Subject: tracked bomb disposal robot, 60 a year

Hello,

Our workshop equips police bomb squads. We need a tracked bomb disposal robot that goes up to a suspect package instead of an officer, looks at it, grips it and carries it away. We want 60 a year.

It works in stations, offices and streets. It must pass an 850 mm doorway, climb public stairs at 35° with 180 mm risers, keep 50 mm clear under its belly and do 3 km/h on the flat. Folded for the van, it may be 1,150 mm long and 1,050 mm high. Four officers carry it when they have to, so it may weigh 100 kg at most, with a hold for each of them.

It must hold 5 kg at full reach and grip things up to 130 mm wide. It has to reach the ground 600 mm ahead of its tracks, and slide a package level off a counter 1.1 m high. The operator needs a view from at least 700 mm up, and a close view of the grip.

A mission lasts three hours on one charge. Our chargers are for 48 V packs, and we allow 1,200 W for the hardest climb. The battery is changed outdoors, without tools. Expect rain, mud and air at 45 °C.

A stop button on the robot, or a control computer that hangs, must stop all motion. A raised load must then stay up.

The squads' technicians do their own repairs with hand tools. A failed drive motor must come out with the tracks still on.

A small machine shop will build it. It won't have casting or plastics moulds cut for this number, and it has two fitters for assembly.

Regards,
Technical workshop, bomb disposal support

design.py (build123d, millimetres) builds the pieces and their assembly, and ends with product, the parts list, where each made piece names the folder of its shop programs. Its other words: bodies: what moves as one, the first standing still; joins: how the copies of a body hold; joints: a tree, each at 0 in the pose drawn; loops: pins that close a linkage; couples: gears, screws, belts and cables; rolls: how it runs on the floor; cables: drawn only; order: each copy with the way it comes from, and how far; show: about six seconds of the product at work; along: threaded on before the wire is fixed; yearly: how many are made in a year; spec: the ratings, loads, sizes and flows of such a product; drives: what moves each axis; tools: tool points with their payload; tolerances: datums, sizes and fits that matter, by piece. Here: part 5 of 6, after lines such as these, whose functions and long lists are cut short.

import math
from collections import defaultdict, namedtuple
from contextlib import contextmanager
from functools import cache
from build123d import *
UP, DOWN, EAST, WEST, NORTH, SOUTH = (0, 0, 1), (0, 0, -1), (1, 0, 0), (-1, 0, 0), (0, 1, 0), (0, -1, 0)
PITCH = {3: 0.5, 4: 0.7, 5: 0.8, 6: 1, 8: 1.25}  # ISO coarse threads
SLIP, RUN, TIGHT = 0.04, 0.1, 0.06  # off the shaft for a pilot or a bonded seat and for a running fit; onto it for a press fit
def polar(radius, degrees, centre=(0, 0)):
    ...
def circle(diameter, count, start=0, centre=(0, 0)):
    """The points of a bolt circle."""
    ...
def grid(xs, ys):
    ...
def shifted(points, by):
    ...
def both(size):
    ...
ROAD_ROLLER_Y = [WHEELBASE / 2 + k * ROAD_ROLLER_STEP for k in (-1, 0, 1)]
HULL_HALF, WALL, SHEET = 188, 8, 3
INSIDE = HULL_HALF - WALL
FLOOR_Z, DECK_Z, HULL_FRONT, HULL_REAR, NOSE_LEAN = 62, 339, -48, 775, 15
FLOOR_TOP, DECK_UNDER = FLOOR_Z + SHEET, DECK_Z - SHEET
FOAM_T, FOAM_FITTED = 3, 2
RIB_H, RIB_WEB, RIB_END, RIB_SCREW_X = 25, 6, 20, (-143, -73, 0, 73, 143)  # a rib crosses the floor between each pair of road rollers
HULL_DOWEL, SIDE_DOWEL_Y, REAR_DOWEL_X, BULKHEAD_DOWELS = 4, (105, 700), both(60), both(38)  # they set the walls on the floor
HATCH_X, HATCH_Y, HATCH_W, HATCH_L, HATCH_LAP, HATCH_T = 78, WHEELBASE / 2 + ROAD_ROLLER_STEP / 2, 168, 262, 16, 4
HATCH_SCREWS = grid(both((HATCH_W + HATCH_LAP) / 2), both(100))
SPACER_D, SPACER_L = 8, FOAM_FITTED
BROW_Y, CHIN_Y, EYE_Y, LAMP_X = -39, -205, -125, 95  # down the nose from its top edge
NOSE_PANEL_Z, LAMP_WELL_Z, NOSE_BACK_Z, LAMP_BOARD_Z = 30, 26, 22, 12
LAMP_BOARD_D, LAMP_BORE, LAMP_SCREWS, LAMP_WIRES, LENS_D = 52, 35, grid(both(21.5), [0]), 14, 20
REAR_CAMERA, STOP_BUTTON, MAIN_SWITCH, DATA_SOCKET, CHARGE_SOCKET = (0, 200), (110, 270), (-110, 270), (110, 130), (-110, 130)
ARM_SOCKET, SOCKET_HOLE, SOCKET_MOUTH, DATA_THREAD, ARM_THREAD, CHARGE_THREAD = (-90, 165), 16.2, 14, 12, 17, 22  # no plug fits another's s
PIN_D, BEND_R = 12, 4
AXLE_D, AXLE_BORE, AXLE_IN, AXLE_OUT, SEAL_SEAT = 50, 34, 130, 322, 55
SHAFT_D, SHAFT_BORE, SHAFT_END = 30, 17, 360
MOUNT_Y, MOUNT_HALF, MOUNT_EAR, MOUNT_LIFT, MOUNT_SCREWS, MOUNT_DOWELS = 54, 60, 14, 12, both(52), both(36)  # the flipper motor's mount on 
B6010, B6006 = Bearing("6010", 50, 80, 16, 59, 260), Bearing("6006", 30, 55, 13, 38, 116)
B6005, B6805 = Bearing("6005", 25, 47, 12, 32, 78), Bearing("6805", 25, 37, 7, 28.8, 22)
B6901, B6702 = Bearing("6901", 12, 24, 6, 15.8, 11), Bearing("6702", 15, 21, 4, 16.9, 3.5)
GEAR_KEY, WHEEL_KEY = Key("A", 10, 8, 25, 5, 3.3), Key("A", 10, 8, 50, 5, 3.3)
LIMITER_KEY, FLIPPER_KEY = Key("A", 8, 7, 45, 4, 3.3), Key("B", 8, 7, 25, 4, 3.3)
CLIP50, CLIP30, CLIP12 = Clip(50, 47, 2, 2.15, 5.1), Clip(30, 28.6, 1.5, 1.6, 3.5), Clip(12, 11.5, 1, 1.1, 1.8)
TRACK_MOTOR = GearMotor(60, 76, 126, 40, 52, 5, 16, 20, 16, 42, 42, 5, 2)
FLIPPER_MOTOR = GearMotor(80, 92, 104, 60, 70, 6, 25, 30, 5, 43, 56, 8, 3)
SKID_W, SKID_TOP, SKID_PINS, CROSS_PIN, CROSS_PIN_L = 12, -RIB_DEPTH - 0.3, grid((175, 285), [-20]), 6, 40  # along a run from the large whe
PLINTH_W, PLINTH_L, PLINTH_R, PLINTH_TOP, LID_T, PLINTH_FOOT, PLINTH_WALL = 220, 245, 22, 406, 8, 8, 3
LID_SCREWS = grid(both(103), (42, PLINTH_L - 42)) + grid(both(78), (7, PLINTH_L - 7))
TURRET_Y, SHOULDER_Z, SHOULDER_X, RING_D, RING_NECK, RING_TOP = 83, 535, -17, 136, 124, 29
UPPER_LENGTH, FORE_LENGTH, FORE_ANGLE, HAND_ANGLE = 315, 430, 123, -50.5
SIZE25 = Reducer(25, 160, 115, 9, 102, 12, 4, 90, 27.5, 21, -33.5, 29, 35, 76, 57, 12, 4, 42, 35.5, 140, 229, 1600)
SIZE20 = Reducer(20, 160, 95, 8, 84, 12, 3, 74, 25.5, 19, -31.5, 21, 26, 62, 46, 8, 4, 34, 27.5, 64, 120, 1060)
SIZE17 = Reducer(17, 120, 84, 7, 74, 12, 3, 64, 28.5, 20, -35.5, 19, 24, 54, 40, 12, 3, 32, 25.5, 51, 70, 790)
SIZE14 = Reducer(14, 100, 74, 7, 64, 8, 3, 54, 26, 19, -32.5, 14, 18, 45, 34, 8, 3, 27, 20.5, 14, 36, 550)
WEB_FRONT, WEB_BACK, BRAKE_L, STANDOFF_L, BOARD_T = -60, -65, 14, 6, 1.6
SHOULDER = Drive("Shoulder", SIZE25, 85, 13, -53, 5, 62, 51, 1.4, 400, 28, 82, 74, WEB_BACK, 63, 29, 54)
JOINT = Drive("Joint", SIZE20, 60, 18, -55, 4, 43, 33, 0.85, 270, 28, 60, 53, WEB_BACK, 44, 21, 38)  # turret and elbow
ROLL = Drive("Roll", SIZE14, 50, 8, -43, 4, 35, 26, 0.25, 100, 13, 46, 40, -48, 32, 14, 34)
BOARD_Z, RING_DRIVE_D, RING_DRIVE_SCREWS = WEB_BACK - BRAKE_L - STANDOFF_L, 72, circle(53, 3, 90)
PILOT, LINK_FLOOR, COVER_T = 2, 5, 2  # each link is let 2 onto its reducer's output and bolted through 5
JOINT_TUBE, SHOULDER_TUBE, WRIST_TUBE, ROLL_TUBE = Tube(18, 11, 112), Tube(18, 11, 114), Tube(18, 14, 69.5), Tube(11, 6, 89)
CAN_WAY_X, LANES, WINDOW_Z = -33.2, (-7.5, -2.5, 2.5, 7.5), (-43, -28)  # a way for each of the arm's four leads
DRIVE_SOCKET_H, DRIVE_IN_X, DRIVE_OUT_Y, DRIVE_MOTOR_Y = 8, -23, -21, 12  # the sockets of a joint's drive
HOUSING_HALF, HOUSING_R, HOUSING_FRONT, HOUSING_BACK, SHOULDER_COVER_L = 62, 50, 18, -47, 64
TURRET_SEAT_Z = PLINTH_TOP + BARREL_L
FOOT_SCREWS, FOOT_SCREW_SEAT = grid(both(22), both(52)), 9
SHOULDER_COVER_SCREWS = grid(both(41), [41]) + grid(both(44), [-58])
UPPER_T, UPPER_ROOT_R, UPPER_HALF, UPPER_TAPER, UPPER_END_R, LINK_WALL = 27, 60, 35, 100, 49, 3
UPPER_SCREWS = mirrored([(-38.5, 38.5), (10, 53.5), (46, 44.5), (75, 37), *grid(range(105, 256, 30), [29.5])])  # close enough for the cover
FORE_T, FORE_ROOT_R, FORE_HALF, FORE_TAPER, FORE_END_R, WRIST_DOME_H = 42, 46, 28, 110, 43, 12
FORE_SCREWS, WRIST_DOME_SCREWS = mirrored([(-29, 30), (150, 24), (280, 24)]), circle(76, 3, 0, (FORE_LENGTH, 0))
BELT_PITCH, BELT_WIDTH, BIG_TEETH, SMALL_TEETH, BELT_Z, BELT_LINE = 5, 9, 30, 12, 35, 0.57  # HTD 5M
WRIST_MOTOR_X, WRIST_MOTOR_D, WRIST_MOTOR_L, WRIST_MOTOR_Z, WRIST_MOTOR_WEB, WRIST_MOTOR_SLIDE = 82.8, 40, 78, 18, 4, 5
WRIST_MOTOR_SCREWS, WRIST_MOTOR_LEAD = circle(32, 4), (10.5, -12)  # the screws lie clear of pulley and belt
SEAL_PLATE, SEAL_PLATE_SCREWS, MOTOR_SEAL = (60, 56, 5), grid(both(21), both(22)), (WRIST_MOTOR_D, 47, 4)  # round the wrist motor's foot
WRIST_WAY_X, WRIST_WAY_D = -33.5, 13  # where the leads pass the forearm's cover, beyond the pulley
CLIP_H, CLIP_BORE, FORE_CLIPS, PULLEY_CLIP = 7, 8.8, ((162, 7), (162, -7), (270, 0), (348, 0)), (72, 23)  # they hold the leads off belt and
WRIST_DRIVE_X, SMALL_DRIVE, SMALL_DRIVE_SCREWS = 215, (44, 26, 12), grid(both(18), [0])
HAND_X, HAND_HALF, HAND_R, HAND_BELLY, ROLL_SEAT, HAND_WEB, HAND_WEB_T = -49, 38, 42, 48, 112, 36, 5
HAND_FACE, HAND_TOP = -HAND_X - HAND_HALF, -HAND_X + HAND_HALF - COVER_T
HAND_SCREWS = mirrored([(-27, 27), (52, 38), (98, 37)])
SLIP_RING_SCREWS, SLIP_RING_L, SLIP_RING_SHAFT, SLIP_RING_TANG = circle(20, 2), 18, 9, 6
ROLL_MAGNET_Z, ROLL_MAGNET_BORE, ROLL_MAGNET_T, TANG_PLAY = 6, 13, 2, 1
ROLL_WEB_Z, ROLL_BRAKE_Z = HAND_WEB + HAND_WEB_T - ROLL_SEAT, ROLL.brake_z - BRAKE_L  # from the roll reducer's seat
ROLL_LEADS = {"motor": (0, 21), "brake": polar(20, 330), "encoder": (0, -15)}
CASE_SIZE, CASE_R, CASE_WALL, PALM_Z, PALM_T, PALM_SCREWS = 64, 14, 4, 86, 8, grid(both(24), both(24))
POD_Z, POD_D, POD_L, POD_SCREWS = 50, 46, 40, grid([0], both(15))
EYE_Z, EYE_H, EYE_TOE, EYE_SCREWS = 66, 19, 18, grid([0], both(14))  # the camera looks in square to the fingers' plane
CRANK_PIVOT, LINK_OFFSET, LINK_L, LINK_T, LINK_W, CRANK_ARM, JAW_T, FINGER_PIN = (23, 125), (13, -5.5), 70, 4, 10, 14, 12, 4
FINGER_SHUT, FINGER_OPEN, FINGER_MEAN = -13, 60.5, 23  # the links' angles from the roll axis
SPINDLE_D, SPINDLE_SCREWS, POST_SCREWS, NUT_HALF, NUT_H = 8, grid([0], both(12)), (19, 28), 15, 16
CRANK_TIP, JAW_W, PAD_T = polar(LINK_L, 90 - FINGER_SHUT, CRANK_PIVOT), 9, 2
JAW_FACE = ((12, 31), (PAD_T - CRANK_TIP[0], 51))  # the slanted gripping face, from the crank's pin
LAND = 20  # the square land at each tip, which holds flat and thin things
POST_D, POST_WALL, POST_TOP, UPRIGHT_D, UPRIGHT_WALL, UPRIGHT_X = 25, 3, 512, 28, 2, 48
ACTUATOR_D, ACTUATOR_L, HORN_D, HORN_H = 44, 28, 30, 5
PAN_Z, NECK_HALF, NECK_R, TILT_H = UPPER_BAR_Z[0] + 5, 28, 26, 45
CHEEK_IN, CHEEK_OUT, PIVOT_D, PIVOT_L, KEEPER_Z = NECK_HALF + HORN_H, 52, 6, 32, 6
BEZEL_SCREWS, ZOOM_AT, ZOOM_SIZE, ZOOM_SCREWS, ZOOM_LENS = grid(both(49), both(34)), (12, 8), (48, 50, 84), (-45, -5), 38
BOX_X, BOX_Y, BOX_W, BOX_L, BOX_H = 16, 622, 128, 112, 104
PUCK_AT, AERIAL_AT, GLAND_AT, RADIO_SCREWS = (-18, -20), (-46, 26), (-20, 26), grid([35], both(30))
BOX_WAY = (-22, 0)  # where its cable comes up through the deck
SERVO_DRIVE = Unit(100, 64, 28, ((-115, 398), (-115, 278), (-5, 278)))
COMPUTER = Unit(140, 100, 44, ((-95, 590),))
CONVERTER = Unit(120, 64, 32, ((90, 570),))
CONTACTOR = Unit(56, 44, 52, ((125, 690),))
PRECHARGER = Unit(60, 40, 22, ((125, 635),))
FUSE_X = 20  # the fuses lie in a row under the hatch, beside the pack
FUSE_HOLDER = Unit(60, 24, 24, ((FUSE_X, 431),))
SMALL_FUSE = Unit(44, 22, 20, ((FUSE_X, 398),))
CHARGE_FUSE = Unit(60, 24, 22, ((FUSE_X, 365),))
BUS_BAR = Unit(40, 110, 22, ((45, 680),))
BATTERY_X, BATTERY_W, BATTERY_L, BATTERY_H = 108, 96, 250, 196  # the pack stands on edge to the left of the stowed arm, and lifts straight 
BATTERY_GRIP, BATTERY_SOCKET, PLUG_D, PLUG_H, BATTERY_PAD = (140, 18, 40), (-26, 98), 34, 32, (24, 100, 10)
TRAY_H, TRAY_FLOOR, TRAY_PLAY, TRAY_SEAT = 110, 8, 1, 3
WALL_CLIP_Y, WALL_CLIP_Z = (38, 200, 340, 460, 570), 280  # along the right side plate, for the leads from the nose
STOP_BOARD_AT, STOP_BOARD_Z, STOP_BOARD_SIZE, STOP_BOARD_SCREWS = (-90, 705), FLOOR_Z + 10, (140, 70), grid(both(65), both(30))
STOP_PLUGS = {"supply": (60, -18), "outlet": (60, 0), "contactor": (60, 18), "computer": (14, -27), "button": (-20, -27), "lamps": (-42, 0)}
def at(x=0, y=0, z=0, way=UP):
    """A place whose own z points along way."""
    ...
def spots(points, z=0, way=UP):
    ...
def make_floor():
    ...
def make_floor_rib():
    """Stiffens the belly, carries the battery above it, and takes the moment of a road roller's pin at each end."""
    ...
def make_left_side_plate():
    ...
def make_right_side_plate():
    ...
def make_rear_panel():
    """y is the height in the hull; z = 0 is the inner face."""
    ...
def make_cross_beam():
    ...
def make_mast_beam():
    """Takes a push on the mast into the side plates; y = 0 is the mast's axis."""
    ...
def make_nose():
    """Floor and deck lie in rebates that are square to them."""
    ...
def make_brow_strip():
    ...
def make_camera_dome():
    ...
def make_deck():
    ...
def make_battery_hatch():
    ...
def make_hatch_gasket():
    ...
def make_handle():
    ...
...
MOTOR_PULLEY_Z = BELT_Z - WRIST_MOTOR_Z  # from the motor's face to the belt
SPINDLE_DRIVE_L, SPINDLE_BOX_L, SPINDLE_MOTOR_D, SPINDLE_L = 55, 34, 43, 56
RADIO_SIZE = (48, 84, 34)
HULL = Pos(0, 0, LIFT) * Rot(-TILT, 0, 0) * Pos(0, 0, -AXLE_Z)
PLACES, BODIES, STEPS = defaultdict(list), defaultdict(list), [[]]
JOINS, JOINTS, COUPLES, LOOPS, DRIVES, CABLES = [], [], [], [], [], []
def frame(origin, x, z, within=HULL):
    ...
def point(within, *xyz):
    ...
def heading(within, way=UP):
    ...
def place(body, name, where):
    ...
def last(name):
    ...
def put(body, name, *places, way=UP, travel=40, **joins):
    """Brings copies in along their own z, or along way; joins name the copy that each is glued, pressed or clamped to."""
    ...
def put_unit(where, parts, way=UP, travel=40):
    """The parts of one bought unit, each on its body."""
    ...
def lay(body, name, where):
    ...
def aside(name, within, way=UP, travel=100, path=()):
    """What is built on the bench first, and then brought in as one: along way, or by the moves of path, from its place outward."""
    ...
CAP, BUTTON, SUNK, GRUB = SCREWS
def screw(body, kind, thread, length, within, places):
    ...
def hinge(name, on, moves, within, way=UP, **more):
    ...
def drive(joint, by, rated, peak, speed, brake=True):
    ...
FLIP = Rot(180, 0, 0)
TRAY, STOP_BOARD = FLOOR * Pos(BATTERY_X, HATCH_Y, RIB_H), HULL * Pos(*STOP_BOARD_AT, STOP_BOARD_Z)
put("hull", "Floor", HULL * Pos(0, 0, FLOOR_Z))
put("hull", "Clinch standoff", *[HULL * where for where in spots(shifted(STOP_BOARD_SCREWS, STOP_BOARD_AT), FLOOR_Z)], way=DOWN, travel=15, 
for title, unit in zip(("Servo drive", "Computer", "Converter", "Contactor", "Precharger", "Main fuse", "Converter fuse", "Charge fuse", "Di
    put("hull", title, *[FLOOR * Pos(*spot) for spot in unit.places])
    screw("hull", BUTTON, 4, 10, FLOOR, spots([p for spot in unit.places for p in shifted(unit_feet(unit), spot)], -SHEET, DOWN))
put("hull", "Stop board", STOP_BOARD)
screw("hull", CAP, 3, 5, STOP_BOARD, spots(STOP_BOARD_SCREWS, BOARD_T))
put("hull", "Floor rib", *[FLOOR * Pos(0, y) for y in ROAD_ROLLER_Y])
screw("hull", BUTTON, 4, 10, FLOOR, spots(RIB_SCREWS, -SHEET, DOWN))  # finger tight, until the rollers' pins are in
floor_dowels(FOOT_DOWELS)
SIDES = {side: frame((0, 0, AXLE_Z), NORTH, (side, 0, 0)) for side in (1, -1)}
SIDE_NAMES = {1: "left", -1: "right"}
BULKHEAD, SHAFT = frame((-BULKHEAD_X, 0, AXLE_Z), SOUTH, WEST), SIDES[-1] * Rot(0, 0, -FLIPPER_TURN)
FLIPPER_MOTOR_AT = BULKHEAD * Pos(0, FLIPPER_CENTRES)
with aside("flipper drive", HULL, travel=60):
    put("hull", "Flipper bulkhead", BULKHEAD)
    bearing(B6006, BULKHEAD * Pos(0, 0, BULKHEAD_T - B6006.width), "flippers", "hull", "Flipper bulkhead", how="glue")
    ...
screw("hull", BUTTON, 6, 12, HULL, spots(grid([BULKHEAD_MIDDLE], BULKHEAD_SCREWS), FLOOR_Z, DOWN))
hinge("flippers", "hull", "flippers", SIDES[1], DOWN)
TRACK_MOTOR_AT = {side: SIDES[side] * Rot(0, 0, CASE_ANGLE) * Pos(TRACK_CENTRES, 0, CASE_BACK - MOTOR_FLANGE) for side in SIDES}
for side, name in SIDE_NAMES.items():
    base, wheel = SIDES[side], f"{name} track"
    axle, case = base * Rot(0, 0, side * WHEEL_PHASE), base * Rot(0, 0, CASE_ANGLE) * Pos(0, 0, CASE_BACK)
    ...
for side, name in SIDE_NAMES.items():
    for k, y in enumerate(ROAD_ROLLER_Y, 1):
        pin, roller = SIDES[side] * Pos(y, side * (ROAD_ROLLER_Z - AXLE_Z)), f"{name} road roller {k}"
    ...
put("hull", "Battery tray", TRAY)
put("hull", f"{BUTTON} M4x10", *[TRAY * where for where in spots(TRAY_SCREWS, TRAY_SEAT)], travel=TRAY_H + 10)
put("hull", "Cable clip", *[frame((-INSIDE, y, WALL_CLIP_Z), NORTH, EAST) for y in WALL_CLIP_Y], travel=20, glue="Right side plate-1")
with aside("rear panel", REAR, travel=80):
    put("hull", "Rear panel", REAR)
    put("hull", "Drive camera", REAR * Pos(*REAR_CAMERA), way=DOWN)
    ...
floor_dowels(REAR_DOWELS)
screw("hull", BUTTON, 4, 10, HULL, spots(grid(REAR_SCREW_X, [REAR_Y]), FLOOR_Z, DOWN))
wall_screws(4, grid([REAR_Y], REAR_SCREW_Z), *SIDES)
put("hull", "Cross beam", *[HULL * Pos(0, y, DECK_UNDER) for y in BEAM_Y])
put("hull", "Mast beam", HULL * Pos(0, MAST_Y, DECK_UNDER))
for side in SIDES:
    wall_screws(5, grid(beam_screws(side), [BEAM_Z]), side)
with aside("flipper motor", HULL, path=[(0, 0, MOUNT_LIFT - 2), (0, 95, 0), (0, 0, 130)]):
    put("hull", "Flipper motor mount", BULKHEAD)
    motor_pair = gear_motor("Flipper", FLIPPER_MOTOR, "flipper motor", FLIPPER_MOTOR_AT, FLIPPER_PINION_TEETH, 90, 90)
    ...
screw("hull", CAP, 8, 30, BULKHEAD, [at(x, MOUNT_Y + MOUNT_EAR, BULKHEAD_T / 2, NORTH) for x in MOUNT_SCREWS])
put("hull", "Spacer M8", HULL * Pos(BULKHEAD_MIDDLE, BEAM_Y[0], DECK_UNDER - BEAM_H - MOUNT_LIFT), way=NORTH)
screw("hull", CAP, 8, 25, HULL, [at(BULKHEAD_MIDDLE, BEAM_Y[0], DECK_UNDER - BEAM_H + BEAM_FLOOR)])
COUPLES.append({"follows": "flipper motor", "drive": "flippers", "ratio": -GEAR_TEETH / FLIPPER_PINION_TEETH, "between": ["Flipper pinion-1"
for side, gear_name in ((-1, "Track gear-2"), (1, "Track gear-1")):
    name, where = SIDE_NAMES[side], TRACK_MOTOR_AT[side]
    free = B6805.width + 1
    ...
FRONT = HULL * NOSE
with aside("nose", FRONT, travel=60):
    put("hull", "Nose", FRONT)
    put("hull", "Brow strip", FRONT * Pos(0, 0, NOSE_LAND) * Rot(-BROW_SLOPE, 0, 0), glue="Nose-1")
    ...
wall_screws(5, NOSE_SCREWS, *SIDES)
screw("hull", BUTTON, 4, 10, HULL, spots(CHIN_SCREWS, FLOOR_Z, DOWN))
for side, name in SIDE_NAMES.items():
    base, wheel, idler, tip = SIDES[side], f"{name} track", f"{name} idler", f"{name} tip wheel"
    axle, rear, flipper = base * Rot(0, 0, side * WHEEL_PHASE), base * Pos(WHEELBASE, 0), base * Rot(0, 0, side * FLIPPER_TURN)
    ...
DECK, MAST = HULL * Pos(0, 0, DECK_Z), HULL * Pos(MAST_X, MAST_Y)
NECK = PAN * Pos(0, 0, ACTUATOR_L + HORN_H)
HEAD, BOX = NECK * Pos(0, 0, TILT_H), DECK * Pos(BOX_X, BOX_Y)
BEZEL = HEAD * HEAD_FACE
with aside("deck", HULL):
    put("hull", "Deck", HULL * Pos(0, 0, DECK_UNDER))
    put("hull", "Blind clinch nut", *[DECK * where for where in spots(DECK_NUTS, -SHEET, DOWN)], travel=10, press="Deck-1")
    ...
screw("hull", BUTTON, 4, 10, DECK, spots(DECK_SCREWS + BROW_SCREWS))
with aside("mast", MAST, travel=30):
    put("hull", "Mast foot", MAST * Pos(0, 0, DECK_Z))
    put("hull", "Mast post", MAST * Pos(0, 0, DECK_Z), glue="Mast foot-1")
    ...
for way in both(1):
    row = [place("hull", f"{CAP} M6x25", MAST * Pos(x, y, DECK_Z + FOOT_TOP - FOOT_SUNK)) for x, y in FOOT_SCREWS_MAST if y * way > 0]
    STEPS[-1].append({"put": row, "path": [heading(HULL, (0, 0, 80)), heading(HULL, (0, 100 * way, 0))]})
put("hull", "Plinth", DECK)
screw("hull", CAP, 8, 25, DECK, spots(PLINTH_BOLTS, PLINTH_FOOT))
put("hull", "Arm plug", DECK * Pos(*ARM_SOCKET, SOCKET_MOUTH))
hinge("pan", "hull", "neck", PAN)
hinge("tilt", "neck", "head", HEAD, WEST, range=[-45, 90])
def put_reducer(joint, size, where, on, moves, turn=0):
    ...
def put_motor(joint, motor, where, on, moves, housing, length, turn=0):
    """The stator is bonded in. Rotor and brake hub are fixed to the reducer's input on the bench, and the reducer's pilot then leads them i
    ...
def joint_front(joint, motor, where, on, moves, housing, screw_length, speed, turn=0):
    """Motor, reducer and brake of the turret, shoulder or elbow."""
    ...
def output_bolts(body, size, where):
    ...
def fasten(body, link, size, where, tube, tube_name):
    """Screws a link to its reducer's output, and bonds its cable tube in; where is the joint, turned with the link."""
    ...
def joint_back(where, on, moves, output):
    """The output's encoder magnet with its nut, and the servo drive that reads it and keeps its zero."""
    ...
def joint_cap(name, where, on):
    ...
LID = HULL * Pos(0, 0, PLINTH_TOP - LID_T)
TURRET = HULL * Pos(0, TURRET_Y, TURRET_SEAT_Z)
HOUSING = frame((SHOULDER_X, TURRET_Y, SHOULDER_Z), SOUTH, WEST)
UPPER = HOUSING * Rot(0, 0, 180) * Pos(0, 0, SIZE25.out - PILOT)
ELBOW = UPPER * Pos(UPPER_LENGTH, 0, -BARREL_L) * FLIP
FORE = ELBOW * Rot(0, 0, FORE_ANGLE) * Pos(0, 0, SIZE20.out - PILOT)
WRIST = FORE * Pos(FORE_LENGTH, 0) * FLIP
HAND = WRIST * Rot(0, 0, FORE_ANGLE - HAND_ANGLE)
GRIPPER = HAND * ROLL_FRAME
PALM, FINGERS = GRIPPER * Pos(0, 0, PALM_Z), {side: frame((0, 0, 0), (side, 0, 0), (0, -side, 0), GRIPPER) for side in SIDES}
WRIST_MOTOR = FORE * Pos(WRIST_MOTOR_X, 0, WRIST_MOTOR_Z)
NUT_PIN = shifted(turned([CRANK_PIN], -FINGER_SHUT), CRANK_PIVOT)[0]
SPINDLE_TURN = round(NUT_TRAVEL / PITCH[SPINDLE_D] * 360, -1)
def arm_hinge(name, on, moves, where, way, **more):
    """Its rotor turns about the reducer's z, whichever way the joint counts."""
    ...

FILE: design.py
def finger(side):
    """Two pairs of links and a jaw: the jaw stays parallel as it opens."""
    base, name = FINGERS[side], SIDE_NAMES[-side]
    jaw, lean = base * Pos(*CRANK_TIP), Rot(0, 0, -FINGER_SHUT)
    pairs = ((f"{name} crank", "Finger crank", CRANK_PIVOT, [(0, 0), (0, LINK_L), CRANK_PIN]), (f"{name} link", "Finger link", IDLE_PIVOT, [(0, 0), (0, LINK_L)]))
    (x0, y0), (x1, y1) = JAW_FACE
    face = jaw * Pos(x1, y1) * Rot(0, 0, math.degrees(math.atan2(y1 - y0, x1 - x0))) * Pos(-PAD_L / 2 - 0.6, 0) * Rot(-90, 0, 0)
    put(f"{name} jaw", "Jaw", jaw)
    put(f"{name} jaw", "Jaw pad", face, way=NORTH, glue=last("Jaw"))
    put(f"{name} jaw", "Tip pad", frame((x1, y1 + LAND / 2, 0), NORTH, WEST, jaw), way=NORTH, glue=last("Jaw"))
    for body, title, pivot, pins in pairs:
        link, reach = base * Pos(*pivot) * lean, (JAW_T + LINK_T) / 2 + RUN
        first = put(body, title, link * Pos(0, 0, -reach), way=DOWN)
        second = put(body, title, link * Pos(0, 0, reach))
        for x, y in pins:
            JOINS.append([put(body, "Dowel 4x20", link * Pos(x, y, -10), press=first), second, "press"])
        hinge(body, "gripper", body, link, DOWN)
    hinge(f"{name} jaw", f"{name} crank", f"{name} jaw", jaw)
    LOOPS.append({"between": [f"{name} link", f"{name} jaw"], "at": point(jaw, *LINK_OFFSET), "axis": heading(base)})
    LOOPS.append({"between": ["nut", f"{name} crank"], "type": "slot", "at": point(base, *NUT_PIN), "axis": heading(base), "along": heading(base, EAST)})

with aside("arm", HULL, travel=130):
    put("hull", "Plinth lid", LID)
    joint_front("turret", JOINT, TURRET, "hull", "turret", put("hull", "Joint housing", TURRET, travel=120), 35, 20)
    joint_back(TURRET, "hull", "turret", fasten("turret", put("turret", "Turret ring", TURRET), SIZE20, TURRET, JOINT_TUBE, "Joint"))
    screw("turret", BUTTON, 4, 10, TURRET, SKIRT_SCREWS)
    joint_cap("turret", TURRET, "hull")
    arm_hinge("turret", "hull", "turret", TURRET, UP, range=[-150, 150])

    put("turret", "Shoulder housing", HOUSING, way=NORTH)
    put("turret", f"{CAP} M5x30", *[TURRET * where for where in spots(FOOT_SCREWS, FOOT_SCREW_SEAT, DOWN)], travel=80)
    put("hull", "Sealing plug", *[LID * where for where in spots(shifted(FOOT_SCREWS, (0, TURRET_Y)), 0, DOWN)], travel=10, press="Plinth lid-1")
    joint_front("shoulder", SHOULDER, HOUSING, "turret", "upper arm", "Shoulder housing-1", 16, 12)
    joint_back(HOUSING, "turret", "upper arm", fasten("upper arm", put("upper arm", "Upper arm", UPPER), SIZE25, HOUSING, SHOULDER_TUBE, "Shoulder"))
    put("turret", "Shoulder cover", HOUSING * Pos(0, 0, HOUSING_BACK), way=DOWN, travel=60)
    screw("turret", CAP, 4, 50, HOUSING, spots(SHOULDER_COVER_SCREWS, HOUSING_BACK - SHOULDER_COVER_L + 20, DOWN))
    arm_hinge("shoulder", "turret", "upper arm", HOUSING, DOWN, range=[-10, 200], after={"turret": 90, "elbow": FORE_ANGLE, "wrist": 180})

    joint_front("elbow", JOINT, ELBOW, "upper arm", "forearm", put("upper arm", "Joint housing", ELBOW, travel=120), 35, 18, FORE_ANGLE)
    put("upper arm", "Upper arm cover", UPPER * Pos(0, 0, UPPER_T), travel=80)
    screw("upper arm", SUNK, 4, 12, UPPER, spots(UPPER_SCREWS, UPPER_T + SHEET))
    joint_back(ELBOW, "upper arm", "forearm", fasten("forearm", put("forearm", "Forearm", FORE), SIZE20, ELBOW * Rot(0, 0, FORE_ANGLE), JOINT_TUBE, "Joint"))
    joint_cap("elbow", ELBOW, "upper arm")
    arm_hinge("elbow", "upper arm", "forearm", ELBOW, DOWN, range=[-11, 259], after={"turret": 90, "shoulder": 90, "wrist": 180})

    put_reducer("wrist", SIZE17, WRIST, "forearm", "hand", FORE_ANGLE - HAND_ANGLE)
    screw("forearm", CAP, 3, 12, WRIST, spots(flange_screws(SIZE17), SIZE17.flange))
    put("forearm", "Cable clip", *[FORE * Pos(x, y, LINK_WALL) for x, y in FORE_CLIPS], FORE * Pos(*PULLEY_CLIP, WRIST_MOTOR_Z + WRIST_MOTOR_WEB), glue="Forearm-1")
    big = WRIST * Pos(0, 0, SIZE17.input) * FLIP
    put("wrist rotor", "Wrist pulley", big)
    screw("wrist rotor", BUTTON, 3, 8, big, spots(circle(SIZE17.in_pcd, 6), 3))
    shutter = FORE * Pos(WRIST_MOTOR_X, 0) * FLIP
    with aside("motor seal", shutter, path=[(0, 0, 3), (30, 0, 0)]):
        put("forearm", "Motor seal plate", shutter)
        put("forearm", "Motor seal", shutter * Pos(0, 0, SEAL_PLATE[2] - MOTOR_SEAL[2]), press="Motor seal plate-1")
    screw("forearm", BUTTON, 3, 10, shutter, spots(SEAL_PLATE_SCREWS, SEAL_PLATE[2]))  # finger tight, until the belt is tensioned
    drive("wrist", put_unit(WRIST_MOTOR, {"Wrist motor": "forearm", "Wrist motor shaft": "wrist motor"}, DOWN, 50), 31, 62, 25)
    screw("forearm", CAP, 3, 8, WRIST_MOTOR, spots(WRIST_MOTOR_SCREWS[1::2], WRIST_MOTOR_WEB))  # finger tight, until the belt is tensioned
    put("wrist motor", "Motor pulley", WRIST_MOTOR * Pos(0, 0, MOTOR_PULLEY_Z))
    grub = place("wrist motor", f"{GRUB} M3x4", WRIST_MOTOR * at(6.5, 0, MOTOR_PULLEY_Z - 9, EAST))
    STEPS[-1].append({"put": [grub], "path": [heading(FORE, (12, 0, 0)), heading(FORE, (0, 0, 30))]})
    hinge("wrist motor", "forearm", "wrist motor", WRIST_MOTOR, DOWN)
    COUPLES.append({"follows": "wrist motor", "drive": "wrist rotor", "between": ["Motor pulley-1", "Wrist pulley-1"], "belt": lay("forearm", "Wrist belt", FORE * Pos(0, 0, BELT_Z))})
    screw("forearm", CAP, 3, 8, WRIST_MOTOR, spots(WRIST_MOTOR_SCREWS[::2], WRIST_MOTOR_WEB))
    put("forearm", "Small drive", FORE * Pos(WRIST_DRIVE_X, 0, LINK_WALL), travel=14)
    screw("forearm", BUTTON, 3, 8, FORE, spots(shifted(SMALL_DRIVE_SCREWS, (WRIST_DRIVE_X, 0)), 0, DOWN))
    with aside("hand", HAND, travel=70):
        put("hand", "Hand", HAND)
        web = GRIPPER * Pos(0, 0, ROLL_WEB_Z)
        put_unit(web, {"Slip ring": "hand", "Slip ring rotor": "gripper"}, travel=100)
        put("hand", "Roll encoder", web * Pos(0, 0, 2), travel=80)
        put("hand", f"{BUTTON} M3x8", *[web * where for where in spots(SLIP_RING_SCREWS, 2 + BOARD_T)], travel=80)
        case_floor = GRIPPER * Pos(0, 0, SIZE14.out + LINK_FLOOR)
        with aside("roll tube", GRIPPER, travel=80):
            put("gripper", "Roll cable tube", case_floor)
            put("gripper", "Roll magnet", web * Pos(0, 0, ROLL_MAGNET_Z), way=DOWN, glue="Roll cable tube-1")
        put_unit(GRIPPER, {"Roll brake": "hand", "Roll brake disc": "wrist roll rotor"}, travel=100)
        put("hand", f"{CAP} M3x16", *[GRIPPER * where for where in spots(brake_screws(ROLL), ROLL_BRAKE_Z + BRAKE_L - 3)], travel=80)
        drive("wrist roll", put_motor("wrist roll", ROLL, GRIPPER, "hand", "gripper", "Hand-1", 12), 10, 30, 60)  # the reducer is turned on its pilot until the hub drops into the disc
        put("gripper", "Gripper case", GRIPPER)
        output_bolts("gripper", SIZE14, GRIPPER)
        put("gripper", "Thin nut M9", case_floor, travel=70)
        put("gripper", "Gripper camera", GRIPPER * EYE_FRAME)
        screw("gripper", CAP, 3, 10, GRIPPER * EYE_FRAME, spots(EYE_SCREWS, 6))
        put("gripper", "Gripper controller", GRIPPER * POD_FRAME)
        put("gripper", f"{CAP} M3x10", *[GRIPPER * POD_FRAME * where for where in spots(POD_SCREWS, 6)], travel=POD_L + 10)
        with aside("fingers", GRIPPER, travel=60):
            put("gripper", "Palm", PALM)
            put("gripper", "Finger post", *FINGERS.values(), way=NORTH)
            screw("gripper", SUNK, 3, 12, PALM, spots([(s * x, 0) for s in both(1) for x in POST_SCREWS], 0, DOWN))
            drive("grip", put_unit(PALM, {"Spindle drive": "gripper", "Spindle": "spindle"}, DOWN, 70), 1.6, 2.4, 1000, False)
            screw("gripper", CAP, 3, 12, PALM, spots(SPINDLE_SCREWS, PALM_T))
            put("nut", "Gripper nut", FINGERS[1] * Pos(0, NUT_PIN[1]), way=NORTH)
            for side in SIDES:
                finger(side)
        screw("gripper", CAP, 4, 16, PALM, spots(PALM_SCREWS, PALM_T))
    fasten("hand", "Hand-1", SIZE17, HAND, WRIST_TUBE, "Wrist")
    with aside("hand cover", HAND, travel=30):
        put("hand", "Hand cover", HAND * Pos(0, 0, HAND_TOP))
        put("hand", "Small drive", HAND * Pos(0, 0, HAND_TOP) * FLIP)
        screw("hand", BUTTON, 3, 6, HAND, spots(SMALL_DRIVE_SCREWS, HAND_TOP + COVER_T))
    screw("hand", BUTTON, 3, 6, HAND, spots(HAND_SCREWS, HAND_TOP + COVER_T))
    put("forearm", "Forearm cover", FORE * Pos(0, 0, FORE_T))
    screw("forearm", BUTTON, 3, 8, FORE, spots(FORE_SCREWS, FORE_T + COVER_T))
    put("forearm", "Wrist dome", FORE * Pos(FORE_LENGTH, 0, FORE_T + COVER_T))
    screw("forearm", CAP, 3, 12, FORE, spots(WRIST_DOME_SCREWS, FORE_T + COVER_T + 4))
    arm_hinge("wrist", "forearm", "hand", WRIST, DOWN, range=[-1.5, 348.5], after={"shoulder": 90, "elbow": FORE_ANGLE})
    arm_hinge("wrist roll", "hand", "gripper", GRIPPER, UP, after={"wrist": 90})
    hinge("grip", "gripper", "spindle", PALM, DOWN, range=[-40, SPINDLE_TURN], after={"wrist": 90})  # at 0 the tip pads touch; past it they are squeezed
    JOINTS.append({"name": "nut", "type": "slide", "on": "gripper", "moves": "nut", "at": point(GRIPPER, 0, 0, NUT_PIN[1]), "axis": heading(GRIPPER)})
    COUPLES.append({"follows": "nut", "drive": "grip", "ratio": PITCH[SPINDLE_D] / 360, "between": ["Gripper nut-1", "Spindle-1"]})
for side in SIDES:
    row = [place("hull", f"{SUNK} M5x16", LID * Pos(x, y, LID_T)) for x, y in LID_SCREWS if x * side > 0]
    STEPS[-1].append({"put": row, "path": [heading(HULL, (0, 0, 18)), [100 * side, 0, 0]]})

# The battery comes last, past the stowed arm, as it does in the field: no tool is needed
PACK, HATCH = TRAY * Pos(0, 0, TRAY_FLOOR), DECK * Pos(HATCH_X, HATCH_Y, FOAM_FITTED)
put("hull", "Battery", PACK, travel=500)
put("hull", "Battery plug", PACK * Pos(*BATTERY_SOCKET, BATTERY_H), travel=70)
with aside("hatch", HULL, path=[(0, 0, 60), (250, 0, 0)]):
    put("hull", "Battery hatch", HATCH)
    put("hull", "Thumb screw ferrule", *[HATCH * where for where in spots(HATCH_SCREWS, HATCH_T)], press="Battery hatch-1")
    put("hull", "Hatch gasket", HATCH * Pos(0, 0, -FOAM_T), way=DOWN, glue="Battery hatch-1")
    put("hull", "Spacer M4", *[HATCH * where for where in spots(HATCH_SCREWS, -SPACER_L)], way=DOWN, travel=10, glue="Battery hatch-1")
    put("hull", "Battery pad", HATCH * Pos(BATTERY_X - HATCH_X, 0, -BATTERY_PAD[2]), way=DOWN, glue="Battery hatch-1")
put("hull", "Thumb screw", *[HATCH * where for where in spots(HATCH_SCREWS, HATCH_T)], travel=25)

SIDE_PLATES = ("Left side plate-1", "Right side plate-1")
SEAMS = [*grid(("Floor-1", "Deck-1", "Nose-1", "Rear panel-1"), SIDE_PLATES), *grid(("Floor-1", "Deck-1"), ("Nose-1", "Rear panel-1")), *zip(("Bearing carrier-1", "Bearing carrier-2"), SIDE_PLATES),
         *grid(("Plinth-1", "Radio box-1", "Mast foot-1"), ["Deck-1"]), *grid(("Plinth-1", "Joint housing-1"), ["Plinth lid-1"]), ("Drive camera-1", "Rear panel-1"),
         *grid(("Turret ring-1", "Shoulder cover-1"), ["Shoulder housing-1"]), *grid(("Upper arm cover-1", "Joint housing-2"), ["Upper arm-1"]), *grid(("Forearm-1", "Wrist dome-1"), ["Forearm cover-1"]),
         ("Shoulder cover-1", "Turret ring-1"), ("Upper arm cover-1", "Joint housing-2"), *grid(("Gripper camera-1", "Gripper controller-1"), ["Gripper case-1"]),
         *[(f"Road roller pin-{k + 1}", SIDE_PLATES[k // len(ROAD_ROLLER_Y)]) for k in range(2 * len(ROAD_ROLLER_Y))], ("Track motor plate-1", "Gear case-2"), ("Track motor plate-2", "Gear case-1"),
         ("Motor seal plate-1", "Forearm-1"), ("Hand cover-1", "Hand-1"), ("Palm-1", "Gripper case-1"), ("Mast bar lid-1", "Upper mast bar-1"), ("Camera bezel-1", "Camera head-1")]
JOINS += [[*seam, "glue"] for seam in SEAMS]


# ---- Cables
# 48 V, 60 A, in 10 mm2: battery > plug > main fuse > main switch > contactor > distribution block. All returns meet at the block.
# Its fused outlets feed each of the hull's three servo drives (30 A, 2 x 4 mm2) and the arm (10 A, 2 x 1.5 mm2).
# The precharger lies across the contactor: it fills the drives' capacitors through its resistor, and only then passes the coil's current on.
# Charging, 10 A: charge socket > blocking diode and 15 A fuse > main fuse > battery, and back by the block to the socket's other pole. The diode keeps the socket's contacts dead.
# 24 V, 8 A: main switch > 10 A fuse > converter > stop board, and through its relay K2 and the block to all brakes, the gripper, pan and tilt.
# On the stop board, F1 (1 A) feeds the stop loop, the coils and the watchdog; the lamps have F2 (0.5 A) to themselves, so a short in their lead stops nothing else.
# The stop button and the computer's watchdog lie in series with the coils of the contactor and of K2. Either cuts every drive, and the springs shut every brake; spindle, pan and tilt lock themselves.
# When the drives lose their supply the computer stops its pulses, so a released stop button starts nothing.
# 12 V, 6 A, which the stop leaves on: converter > computer > radio and the four cameras. The mast camera's supply and video are patched through the block.
# A control cable (24 V, bus) runs along the hull's drives. Each has one hybrid cable to its motor, brake and encoder; the flipper's drive also reads the shaft's encoder ring.
# The arm unplugs at the deck. Its four leads (48 V and return; 24 V and bus; a coax from the computer to the gripper camera) go from drive to drive, by keyed plugs.
# They are fine-stranded and have no common sheath, and lie in a slack turn in each cable tube, laid at the middle of the joint's range. A slip ring takes them through the roll.
# Each drive in the arm feeds its motor and brake, and reads its encoder. The mast's cable (24 V, 12 V, bus, coax) runs from the block by both actuators to the camera.
def run(body, within, *points):
    return [(body, Vector(point(within, *p))) for p in points]


def cable(d, *runs):
    """Straight between its corners, and bent round each on a radius of 3.1 diameters."""
    corner = sum(runs, [])
    ways = [(b[1] - a[1]).normalized() for a, b in zip(corner, corner[1:])]
    through = [(*corner[0], ways[0])]
    for (body, spot), before, after in zip(corner[1:], ways, ways[1:]):
        reach = 3.1 * d * math.tan(math.radians(before.get_angle(after)) / 2)
        through += [(body, spot - before * reach, before), (body, spot + after * reach, after)] if reach > 0.01 else [(body, spot, before)]
    through.append((*corner[-1], ways[-1]))
    CABLES.append({"d": d, "finish": "black rubber", "through": [[body, [round(v, 2) for v in spot], [round(v, 4) for v in way]] for body, spot, way in through]})


def in_hull(*points):
    return run("hull", HULL, *points)


def over(d, start, height, *rest):
    """From the top of one unit up to a height, along at it, and down onto another."""
    cable(d, in_hull(start, *[(*p[:2], height) for p in (start, *rest)], rest[-1]))


def on_top(unit, x=0, y=0, copy=0):
    return unit.places[copy][0] + x, unit.places[copy][1] + y, FLOOR_TOP + unit.height


def on_stop_board(plug):
    return *shifted([STOP_PLUGS[plug]], STOP_BOARD_AT)[0], STOP_BOARD_Z + BOARD_T


def from_rear(d, spot, depth, end, *via):
    """From the back of a fitting in the rear panel, forward and down onto a unit."""
    x, z = -spot[0], spot[1]
    cable(d, in_hull((x, HULL_REAR - depth, z), *[(*p, z) for p in via], (*end[:2], z), end))


PLUG_X, PLUG_Y, PLUG_Z = BATTERY_X + BATTERY_SOCKET[0] - PLUG_D / 2 + 1, HATCH_Y + BATTERY_SOCKET[1], FLOOR_TOP + RIB_H + TRAY_FLOOR + BATTERY_H + 20
DUCT_X, WALL_LEAD_X = 150, CLIP_H - INSIDE
for y, end in ((PLUG_Y - 5, on_top(FUSE_HOLDER, 20)), (PLUG_Y + 5, on_top(BUS_BAR, 0, -45))):  # each in a loop, to lay the plug aside
    cable(7, in_hull((PLUG_X, y, PLUG_Z), (FUSE_X, y, PLUG_Z), (*end[:2], PLUG_Z - 20), end))
from_rear(7, shifted([MAIN_SWITCH], (-6, -4))[0], 40, on_top(FUSE_HOLDER, -10), (116, 640), (10, 540))
from_rear(7, shifted([MAIN_SWITCH], (5, -4))[0], 40, on_top(CONTACTOR, -20))
from_rear(4, shifted([MAIN_SWITCH], (0, 6))[0], 40, on_top(SMALL_FUSE, -20), (110, 645), (0, 545))
from_rear(6, shifted([CHARGE_SOCKET], (-3, 0))[0], 20, on_top(CHARGE_FUSE, -24), (113, 735), (80, 700), (80, 615), (-14, 600), (-14, 400))
from_rear(5, shifted([CHARGE_SOCKET], (3, 0))[0], 20, on_top(BUS_BAR, 12, 38), (107, 740))
over(5, on_top(CHARGE_FUSE, 5), 115, on_top(FUSE_HOLDER, 5))
over(4, on_top(SMALL_FUSE, 15), 110, (49, 420), (49, 540), on_top(CONVERTER, 35))
over(4, on_top(CONVERTER, -25, 20), 120, on_top(BUS_BAR, 12, -45))
over(7, on_top(CONTACTOR, 0, 14), 160, on_top(BUS_BAR, 10, 24))
for x in (-12, 4, 20):  # the contactor's two poles, and its coil
    over(3, on_top(PRECHARGER, x, 10), 135, on_top(CONTACTOR, x, -12))
for k, (height, lane) in enumerate(((245, -75), (230, -58), (215, -26))):
    over(10, on_top(BUS_BAR, -10, -2 - 14 * k), height, (lane, 640), (lane, 480), on_top(SERVO_DRIVE, 40 if k < 2 else -21, 5, k))
over(5, on_top(BUS_BAR, -12, 11), 190, (-112, 660), on_top(SERVO_DRIVE, 20, 24))
over(5, on_top(SERVO_DRIVE, -35, -24), 125, on_top(SERVO_DRIVE, -35, 24, 1))
over(5, on_top(SERVO_DRIVE, 20, 24, 1), 125, on_top(SERVO_DRIVE, -35, 24, 2))
cable(11, run("hull", TRACK_MOTOR_AT[1], (30, 0, -160), (60, 0, -160)), in_hull((-115, 263, 200), on_top(SERVO_DRIVE, 0, -15, 1)))
cable(11, run("hull", TRACK_MOTOR_AT[-1], (0, 0, -TRACK_MOTOR.box_l - TRACK_MOTOR.motor_l), (0, 0, -245)), in_hull((115, 190, 140), (15, 263, 140), on_top(SERVO_DRIVE, 20, -15, 2)))
cable(9, run("hull", FLIPPER_MOTOR_AT, (-30, 0, -140), (-160, 0, -140)), in_hull((-115, 383, 263), on_top(SERVO_DRIVE, 0, -15)))
cable(3, run("hull", BULKHEAD, (0, -34, -10), (0, -34, -40)), in_hull((-10, 20, 74), (-60, 160, 74), (-60, 200, 105), (-60, 350, 105), (-80, 378, 105), on_top(SERVO_DRIVE, 35, -20)))
over(4, on_top(CONVERTER, -45), 140, on_top(COMPUTER, 55, -20))
over(4, on_top(CONVERTER, -45, 20), 122, on_stop_board("supply"))
over(3, on_top(COMPUTER, 30, 40), 135, on_stop_board("computer"))
over(6, on_top(COMPUTER, 60, 40), 150, on_top(BUS_BAR, -12, 38))
over(4, on_stop_board("outlet"), 112, on_top(BUS_BAR, -12, 25))
over(3, on_stop_board("contactor"), 175, (150, 723), on_top(PRECHARGER, 25, -10))
from_rear(4, STOP_BUTTON, 47, on_stop_board("button"))
from_rear(4, REAR_CAMERA, WALL + 20, on_top(COMPUTER, 45, 20), (0, 700))
from_rear(5, DATA_SOCKET, 20, on_top(COMPUTER, -40, 40), (-110, 735))
for d, start, height, x in ((8, on_top(BUS_BAR, 10, -30), 255, 2), (3, on_top(COMPUTER, 0, -30), 266, -4)):
    cable(d, in_hull(start, *[(*p[:2], height) for p in (start, (start[0] - 15, 530), (-DUCT_X, 520), (-DUCT_X, 240))], *[(ARM_SOCKET[0] + x, ARM_SOCKET[1], z) for z in (height, DECK_Z - 20)]))
cable(4, run("hull", FRONT, (0, EYE_Y, NOSE_BACK_Z - 20), (0, EYE_Y, -22)),
      in_hull((0, -52, 305), (-135, -52, 305), *[(WALL_LEAD_X, y, WALL_CLIP_Z + 2) for y in (10, 595)], (-150, 610, 240), on_top(COMPUTER, -55, 20)))
cable(3, run("hull", FRONT, *[(x, EYE_Y + LAMP_WIRES, z) for x, z in ((-LAMP_X, LAMP_BOARD_Z - BOARD_T), (-LAMP_X, 0), (-160, 0))]),
      in_hull(*[(WALL_LEAD_X, y, WALL_CLIP_Z - 2) for y in (-20, 705)], (-132, 705, 200), on_stop_board("lamps")))
cable(3, run("hull", FRONT, *[(x, EYE_Y - y, z) for x, y, z in ((-LAMP_X, LAMP_WIRES, LAMP_BOARD_Z - BOARD_T), (-LAMP_X, LAMP_WIRES, -4), (0, 45, -4), (LAMP_X, LAMP_WIRES, -4), (LAMP_X, LAMP_WIRES, LAMP_BOARD_Z - BOARD_T))]))

RADIO_SIDE = RADIO_SCREWS[0][0] - RADIO_SIZE[0] / 2
cable(5, in_hull(on_top(COMPUTER, 55, 5), (-40, 595, 230)), run("hull", BOX, (*BOX_WAY, -50), (*BOX_WAY, 17), (RADIO_SIDE, 0, 17)))
for x, y in (PUCK_AT, AERIAL_AT):
    cable(2.5, run("hull", BOX, (RADIO_SIDE + 14, y, RADIO_SIZE[2]), (RADIO_SIDE + 14, y, BOX_H - 40), (x, y, BOX_H - 40), (x, y, BOX_H - 12)))
cable(5, in_hull(on_top(BUS_BAR, 12, 8), (57, 688, 250)), run("hull", BOX, (-28, -14, -50), (-28, -14, GLAND_AT[1]), (-48, *GLAND_AT), (-140, *GLAND_AT)),
      run("hull", MAST, (-28, -55, 425), (30, -13, 425), (UPRIGHT_X, 0, 462), (UPRIGHT_X, 0, PAN_Z + 18), (ACTUATOR_D / 2, 0, PAN_Z + 18)))
cable(3, run("neck", NECK, (-6, 0, 0), (-6, 0, TILT_H - ACTUATOR_D / 2 + 0.5)))
cable(2.5, run("head", HEAD, (-CHEEK_IN, 0, 0), (-CHEEK_IN - 8.5, 0, 0), (-CHEEK_IN - 8.5, 0, 70), (ZOOM_AT[0] - ZOOM_SIZE[0] / 2, 0, 70)))
cable(2, run("head", BEZEL, (-24, 28, -SPACER_L - BOARD_T), (-24, 28, -20), (ZOOM_AT[0] - ZOOM_SIZE[0] / 2, 28, -20)))


LEAD_SIZES, LEAD_ANGLES, LAY_R, SOCKET_Z = (2.4, 2.4, 3, 1.8), (180, 270, 90, 0), 2.8, BOARD_Z - 6


def into_drive(body, where, lane):
    """Through the notch in a joint's drive, and into its socket."""
    return run(body, where, (CAN_WAY_X, lane, SOCKET_Z), (DRIVE_IN_X, lane, SOCKET_Z))


def into_can(body, where, lane):
    """In at a joint housing's window, and along its wall."""
    return run(body, where, (CAN_WAY_X, lane, -33)) + into_drive(body, where, lane)


def slack_turn(on, moves, where, angle, z0, z1):
    """One lead's turn round the others, which opens or closes as the joint turns."""
    points = [(*polar(LAY_R, angle + 90 * k), z0 + (z1 - z0) * k / 4) for k in range(5)]
    return run(on, where, *points[:2]) + run(moves, where, *points[2:])


def through_tube(on, moves, where, lane, angle, out):
    """From a joint's drive round into the cable tube, and through it to the height out."""
    spot, turn = polar(LAY_R, angle), BOARD_Z - 20
    return (run(on, where, (lane, DRIVE_OUT_Y, BOARD_Z - BOARD_T - DRIVE_SOCKET_H), (lane, DRIVE_OUT_Y, turn), (*spot, turn))
            + slack_turn(on, moves, where, angle, BOARD_Z, 15) + run(moves, where, (*spot, out)))


DRIVE_ENDS, HAND_DRIVE_Z = [WRIST_DRIVE_X + x for x in both(SMALL_DRIVE[0] / 2)], HAND_TOP - SMALL_DRIVE[2]

for d, lane, angle in zip(LEAD_SIZES, LANES, LEAD_ANGLES):
    (u, v), close, (x, y) = polar(LAY_R, angle), 0.55 * lane, ARM_SOCKET
    riser = FORE_LENGTH + WRIST_WAY_X - 0.5 - u
    loop_corners = ((x + close, y - 20), (x + close, 45 + close), (-61 - close, 45 + close), (-61 - close, TURRET_Y + lane))  # slack, to lift the arm off its plug
    cable(d, in_hull(*[(*p, DECK_Z + SOCKET_MOUTH + ARM_PLUG_Z) for p in loop_corners[:3]], (*loop_corners[3], TURRET_SEAT_Z - 33)), into_can("hull", TURRET, lane))
    cable(d, through_tube("hull", "turret", TURRET, lane, angle, 42 - u),
          run("turret", HOUSING, (-v, -68 - u, SOCKET_Z + v), (-44 + u, -30 + u, SOCKET_Z + v), (-44 - close, lane, SOCKET_Z), (DRIVE_IN_X, lane, SOCKET_Z)))
    cable(d, through_tube("turret", "upper arm", HOUSING, lane, angle, SIZE25.out + 18 + u), run("upper arm", ELBOW, (-100, lane, -33)), into_can("upper arm", ELBOW, lane))
    cable(d, through_tube("upper arm", "forearm", ELBOW, lane, angle, SIZE20.out + 29 + v),
          run("forearm", FORE, *[(x, y + u, z + v) for x, y, z in ((50, 23, 29), (88, 23, 29), (114, 20, 26.5), (150, 7, 10), (DRIVE_ENDS[0], 7, 10))]))
    cable(d, run("forearm", FORE, *[(x, -v, z + u) for x, z in ((DRIVE_ENDS[1], 10), (358, 10), (riser, 32.5), (riser, 49.5), (FORE_LENGTH + u, 49.5))]),
          slack_turn("forearm", "hand", WRIST, angle, -30, 60), run("hand", WRIST, (u, v, HAND_DRIVE_Z)))
for y in both(1.6):  # the wrist's motor; its brake and encoder. They bend away from the belt, along the wall
    x0, y0 = shifted([WRIST_MOTOR_LEAD], (WRIST_MOTOR_X + 0.7 * y, 0.7 * y))[0]
    cable(3, run("forearm", FORE, (x0, y0, WRIST_MOTOR_Z), (x0, y0, 27.5), (x0 + 12, y - 21, 27.5), (116, y - 21, 25.5), (150, y - 7, 10), (DRIVE_ENDS[0], y - 7, 10)))
for d, y in ((3, -1.8), (1.8, 1.8)):
    cable(d, run("hand", HAND, (11, y, HAND_DRIVE_Z), (11, y, -HAND_X), (HAND_WEB + HAND_WEB_T - SLIP_RING_L, y, -HAND_X)))
cable(3, run("hand", HAND, (6, -10, HAND_DRIVE_Z), (6, -10, -HAND_X)), run("hand", GRIPPER, *[(*ROLL_LEADS["motor"], z) for z in (-88, ROLL.back - ROLL.overhang)]))
cable(2, run("hand", HAND, (6, 10, HAND_DRIVE_Z), (6, 10, -HAND_X)), run("hand", GRIPPER, *[(*ROLL_LEADS["encoder"], z) for z in (-88, ROLL_WEB_Z + 2)]))
cable(2, run("hand", GRIPPER, (HAND_DRIVE_Z + HAND_X, ROLL_LEADS["brake"][1], -96), *[(*ROLL_LEADS["brake"], z) for z in (-96, ROLL_BRAKE_Z)]))
SLIP_RING_TIP, UNDER_MOTOR, BESIDE_MOTOR = ROLL_WEB_Z + SLIP_RING_SHAFT, PALM_Z - SPINDLE_DRIVE_L - 2.5, SPINDLE_MOTOR_D / 2 + 3
for y in (-1.5, 0, 1.5):  # 24 V, its return and the bus, to the gripper's controller
    cable(1.4, run("gripper", GRIPPER, (0.8, y, SLIP_RING_TIP), (0.8, y, UNDER_MOTOR), *[(x, y - 1.5, z) for x, z in ((BESIDE_MOTOR, UNDER_MOTOR), (BESIDE_MOTOR, POD_Z + 1), (CASE_SIZE / 2, POD_Z + 1))]))
cable(1.8, run("gripper", GRIPPER, *[(-1, y, z) for y, z in ((0, SLIP_RING_TIP), (0, UNDER_MOTOR), (BESIDE_MOTOR, UNDER_MOTOR), (BESIDE_MOTOR, EYE_Z), (CASE_SIZE / 2, EYE_Z))]))
cable(3, run("gripper", GRIPPER, (CASE_SIZE / 2, 2.5, POD_Z - 1), (SPINDLE_MOTOR_D / 2, 2.5, POD_Z - 1)))
for body, where, motor in (("hull", TURRET, JOINT), ("turret", HOUSING, SHOULDER), ("upper arm", ELBOW, JOINT)):
    cable(3, run(body, where, (lead_radius(motor), 0, motor.back - motor.overhang), (lead_radius(motor), 0, SOCKET_Z), (28, DRIVE_MOTOR_Y, SOCKET_Z)))
    cable(2, run(body, where, (22.5, 5, WEB_BACK - BRAKE_L), (22.5, 5, SOCKET_Z), (22.5, DRIVE_MOTOR_Y, SOCKET_Z)))


def copies(name, piece):
    return [where * piece for where in PLACES[name]]


if __name__ == "__main__":
    assembly = Compound(children=[
        *copies("Floor", make_floor()),  # Floor
        *copies("Stop board", make_stop_board()),  # Stop board
        *copies("Battery tray", make_battery_tray()),  # Battery tray
        *copies("Floor rib", make_floor_rib()),  # Floor rib
        *copies("Battery pad", make_battery_pad()),  # Battery pad
        *copies("Flipper bulkhead", make_flipper_bulkhead()),  # Flipper bulkhead
        *copies("Flipper motor mount", make_flipper_motor_mount()),  # Flipper motor mount
        *copies("Flipper pinion", make_flipper_pinion()),  # Flipper pinion
        *copies("End washer", make_end_washer()),  # End washer
        *copies("Flipper shaft", make_flipper_shaft()),  # Flipper shaft
        *copies("Flipper gear", make_flipper_gear()),  # Flipper gear
        *copies("Pinion bridge", make_pinion_bridge()),  # Pinion bridge
        *copies("Left side plate", make_left_side_plate()),  # Left side plate
        *copies("Bearing carrier", make_bearing_carrier()),  # Bearing carrier
        *copies("Hollow axle", make_hollow_axle()),  # Hollow axle
        *copies("Track gear", make_track_gear()),  # Track gear
        *copies("Gear case", make_gear_case()),  # Gear case
        *copies("Track motor plate", make_track_motor_plate()),  # Track motor plate
        *copies("Track pinion", make_track_pinion()),  # Track pinion
        *copies("Road roller pin", make_road_roller_pin()),  # Road roller pin
        *copies("Road roller", make_road_roller()),  # Road roller
        *copies("Right side plate", make_right_side_plate()),  # Right side plate
        *copies("Rear panel", make_rear_panel()),  # Rear panel
        *copies("Cross beam", make_cross_beam()),  # Cross beam
        *copies("Mast beam", make_mast_beam()),  # Mast beam
        *copies("Nose", make_nose()),  # Nose
        *copies("Brow strip", make_brow_strip()),  # Brow strip
        *copies("Camera dome", make_camera_dome()),  # Camera dome
        *copies("Lamp board", make_lamp_board()),  # Lamp board
        *copies("Idler slide", make_idler_slide()),  # Idler slide
        *copies("Stub axle", make_stub_axle()),  # Stub axle
        *copies("Jack block", make_jack_block()),  # Jack block
        *copies("Idler hub", make_idler_hub()),  # Idler hub
        *copies("Sprocket disc", make_sprocket_disc()),  # Sprocket disc
        *copies("Drive hub", make_drive_hub()),  # Drive hub
        *copies("Side frame", make_side_frame()),  # Side frame
        *copies("Roller fork", make_roller_fork()),  # Roller fork
        *copies("Top roller pin", make_top_roller_pin()),  # Top roller pin
        *copies("Top roller", make_top_roller()),  # Top roller
        *copies("Main track", make_main_track()),  # Main track
        *copies("Main track base", make_main_track_base()),  # Main track base
        *copies("Wheel drum", make_wheel_drum()),  # Wheel drum
        *copies("Disc spacer", make_disc_spacer()),  # Disc spacer
        *copies("Flipper arm", make_flipper_arm()),  # Flipper arm
        *copies("Flipper hub", make_flipper_hub()),  # Flipper hub
        *copies("Flipper plate", make_flipper_plate()),  # Flipper plate
        *copies("Tension bar", make_tension_bar()),  # Tension bar
        *copies("Tip wheel", make_tip_wheel()),  # Tip wheel
        *copies("Tip axle", make_tip_axle()),  # Tip axle
        *copies("Track skid", make_track_skid()),  # Track skid
        *copies("Flipper track", make_flipper_track()),  # Flipper track
        *copies("Flipper track base", make_flipper_track_base()),  # Flipper track base
        *copies("Wheel guard", make_wheel_guard()),  # Wheel guard
        *copies("Hub cap", make_hub_cap()),  # Hub cap
        *copies("Deck", make_deck()),  # Deck
        *copies("Handle", make_handle()),  # Handle
        *copies("Radio box", make_radio_box()),  # Radio box
        *copies("Mast foot", make_mast_foot()),  # Mast foot
        *copies("Mast post", make_mast_post()),  # Mast post
        *copies("Lower mast bar", make_lower_mast_bar()),  # Lower mast bar
        *copies("Mast upright", make_mast_upright()),  # Mast upright
        *copies("Upper mast bar", make_upper_mast_bar()),  # Upper mast bar
        *copies("Mast bar lid", make_mast_bar_lid()),  # Mast bar lid
        *copies("Lid gasket", make_lid_gasket()),  # Lid gasket
        *copies("Camera neck", make_camera_neck()),  # Camera neck
        *copies("Camera head", make_camera_head()),  # Camera head
        *copies("Camera bezel", make_camera_bezel()),  # Camera bezel
        *copies("Infrared window", make_infrared_window()),  # Infrared window
        *copies("Battery hatch", make_battery_hatch()),  # Battery hatch
        *copies("Hatch gasket", make_hatch_gasket()),  # Hatch gasket
        *copies("Plinth", make_plinth()),  # Plinth
        *copies("Plinth lid", make_plinth_lid()),  # Plinth lid
        *copies("Joint housing", make_joint_housing()),  # Joint housing
        *copies("Joint rotor sleeve", make_joint_rotor_sleeve()),  # Joint rotor sleeve
        *copies("Joint brake hub", make_joint_brake_hub()),  # Joint brake hub
        *copies("Turret ring", make_turret_ring()),  # Turret ring
        *copies("Joint cable tube", make_joint_cable_tube()),  # Joint cable tube
        *copies("Joint cap", make_joint_cap()),  # Joint cap
        *copies("Shoulder housing", make_shoulder_housing()),  # Shoulder housing
        *copies("Shoulder rotor sleeve", make_shoulder_rotor_sleeve()),  # Shoulder rotor sleeve
        *copies("Shoulder brake hub", make_shoulder_brake_hub()),  # Shoulder brake hub
        *copies("Upper arm", make_upper_arm()),  # Upper arm
        *copies("Shoulder cable tube", make_shoulder_cable_tube()),  # Shoulder cable tube
        *copies("Shoulder cover", make_shoulder_cover()),  # Shoulder cover
        *copies("Upper arm cover", make_upper_arm_cover()),  # Upper arm cover
        *copies("Forearm", make_forearm()),  # Forearm
        *copies("Wrist pulley", make_wrist_pulley()),  # Wrist pulley
        *copies("Motor seal plate", make_motor_seal_plate()),  # Motor seal plate
        *copies("Hand", make_hand()),  # Hand
        *copies("Roll rotor sleeve", make_roll_rotor_sleeve()),  # Roll rotor sleeve
        *copies("Roll brake hub", make_roll_brake_hub()),  # Roll brake hub
        *copies("Gripper case", make_gripper_case()),  # Gripper case
        *copies("Roll cable tube", make_roll_cable_tube()),  # Roll cable tube
        *copies("Palm", make_palm()),  # Palm
        *copies("Finger post", make_finger_post()),  # Finger post
        *copies("Gripper nut", make_gripper_nut()),  # Gripper nut
        *copies("Jaw", make_jaw()),  # Jaw
        *copies("Jaw pad", make_jaw_pad()),  # Jaw pad
        *copies("Tip pad", make_tip_pad()),  # Tip pad
        *copies("Finger crank", make_finger_crank()),  # Finger crank
        *copies("Finger link", make_finger_link()),  # Finger link
        *copies("Wrist cable tube", make_wrist_cable_tube()),  # Wrist cable tube
        *copies("Hand cover", make_hand_cover()),  # Hand cover
        *copies("Forearm cover", make_forearm_cover()),  # Forearm cover
        *copies("Wrist dome", make_wrist_dome()),  # Wrist dome
        *copies("Clinch standoff", make_clinch_standoff()),  # Clinch standoff
        *copies("Servo drive", make_floor_unit(SERVO_DRIVE)),  # Servo drive
        *copies("Computer", make_floor_unit(COMPUTER)),  # Computer
        *copies("Converter", make_floor_unit(CONVERTER)),  # Converter
        *copies("Contactor", make_floor_unit(CONTACTOR)),  # Contactor
        *copies("Precharger", make_floor_unit(PRECHARGER)),  # Precharger
        *copies("Main fuse", make_floor_unit(FUSE_HOLDER)),  # Main fuse
        *copies("Converter fuse", make_floor_unit(SMALL_FUSE)),  # Converter fuse
        *copies("Charge fuse", make_floor_unit(CHARGE_FUSE)),  # Charge fuse
        *copies("Distribution block", make_floor_unit(BUS_BAR)),  # Distribution block
        *copies("Battery", make_battery()),  # Battery
        *copies("Dowel 6x40", make_dowel(CROSS_PIN, CROSS_PIN_L)),  # Dowel 6x40
        *copies("Battery plug", make_battery_plug()),  # Battery plug
        *copies("Thumb screw ferrule", make_thumb_screw_ferrule()),  # Thumb screw ferrule
        *copies("Thumb screw", make_thumb_screw()),  # Thumb screw
        *copies("Stud M8", make_stud()),  # Stud M8
        *copies("Spacer M8", ring(8.4, 16, 0, MOUNT_LIFT)),  # Spacer M8
        *copies("Spacer M12", ring(PIN_D + 0.2, 16, 0, TOP_SPACER_L)),  # Spacer M12
        *copies("Cable clip", make_cable_clip()),  # Cable clip
        *copies("Dowel 4x10", make_dowel(HULL_DOWEL, 10)),  # Dowel 4x10
        *copies("Bearing 6006 inner ring", make_inner_ring(B6006)),  # Bearing 6006 inner ring
        *copies("Bearing 6006 outer ring", make_outer_ring(B6006)),  # Bearing 6006 outer ring
        *copies("Flipper motor", make_gear_motor(FLIPPER_MOTOR)),  # Flipper motor
        *copies("Flipper motor shaft", make_gear_motor_shaft(FLIPPER_MOTOR)),  # Flipper motor shaft
        *copies("Key 8x7x45", make_key(LIMITER_KEY)),  # Key 8x7x45
        *copies("Torque limiter hub", make_limiter_hub()),  # Torque limiter hub
        *copies("Torque limiter nut", make_limiter_nut()),  # Torque limiter nut
        *copies("Circlip 30", make_circlip(CLIP30)),  # Circlip 30
        *copies("Flipper encoder ring", ring(SHAFT_D + 0.05, 56, 0, 8)),  # Flipper encoder ring
        *copies("Encoder reader", make_encoder_reader()),  # Encoder reader
        *copies("Bearing 6005 inner ring", make_inner_ring(B6005)),  # Bearing 6005 inner ring
        *copies("Bearing 6005 outer ring", make_outer_ring(B6005)),  # Bearing 6005 outer ring
        *copies("Bearing 6805 inner ring", make_inner_ring(B6805)),  # Bearing 6805 inner ring
        *copies("Bearing 6805 outer ring", make_outer_ring(B6805)),  # Bearing 6805 outer ring
        *copies("Bearing 6901 inner ring", make_inner_ring(B6901)),  # Bearing 6901 inner ring
        *copies("Bearing 6901 outer ring", make_outer_ring(B6901)),  # Bearing 6901 outer ring
        *copies("Bearing 6702 inner ring", make_inner_ring(B6702)),  # Bearing 6702 inner ring
        *copies("Bearing 6702 outer ring", make_outer_ring(B6702)),  # Bearing 6702 outer ring
        *copies("Bearing 6010 inner ring", make_inner_ring(B6010)),  # Bearing 6010 inner ring
        *copies("Bearing 6010 outer ring", make_outer_ring(B6010)),  # Bearing 6010 outer ring
        *copies("Axle seal", make_shaft_seal(SEAL_SEAT, 72, 8)),  # Axle seal
        *copies("Needles", make_needles()),  # Needles
        *copies("Needle cup", make_needle_cup()),  # Needle cup
        *copies("Flipper shaft seal", make_shaft_seal(SHAFT_D, 37, 4)),  # Flipper shaft seal
        *copies("Key 10x8x25", make_key(GEAR_KEY)),  # Key 10x8x25
        *copies("Dowel 8x20", make_dowel(8, 20)),  # Dowel 8x20
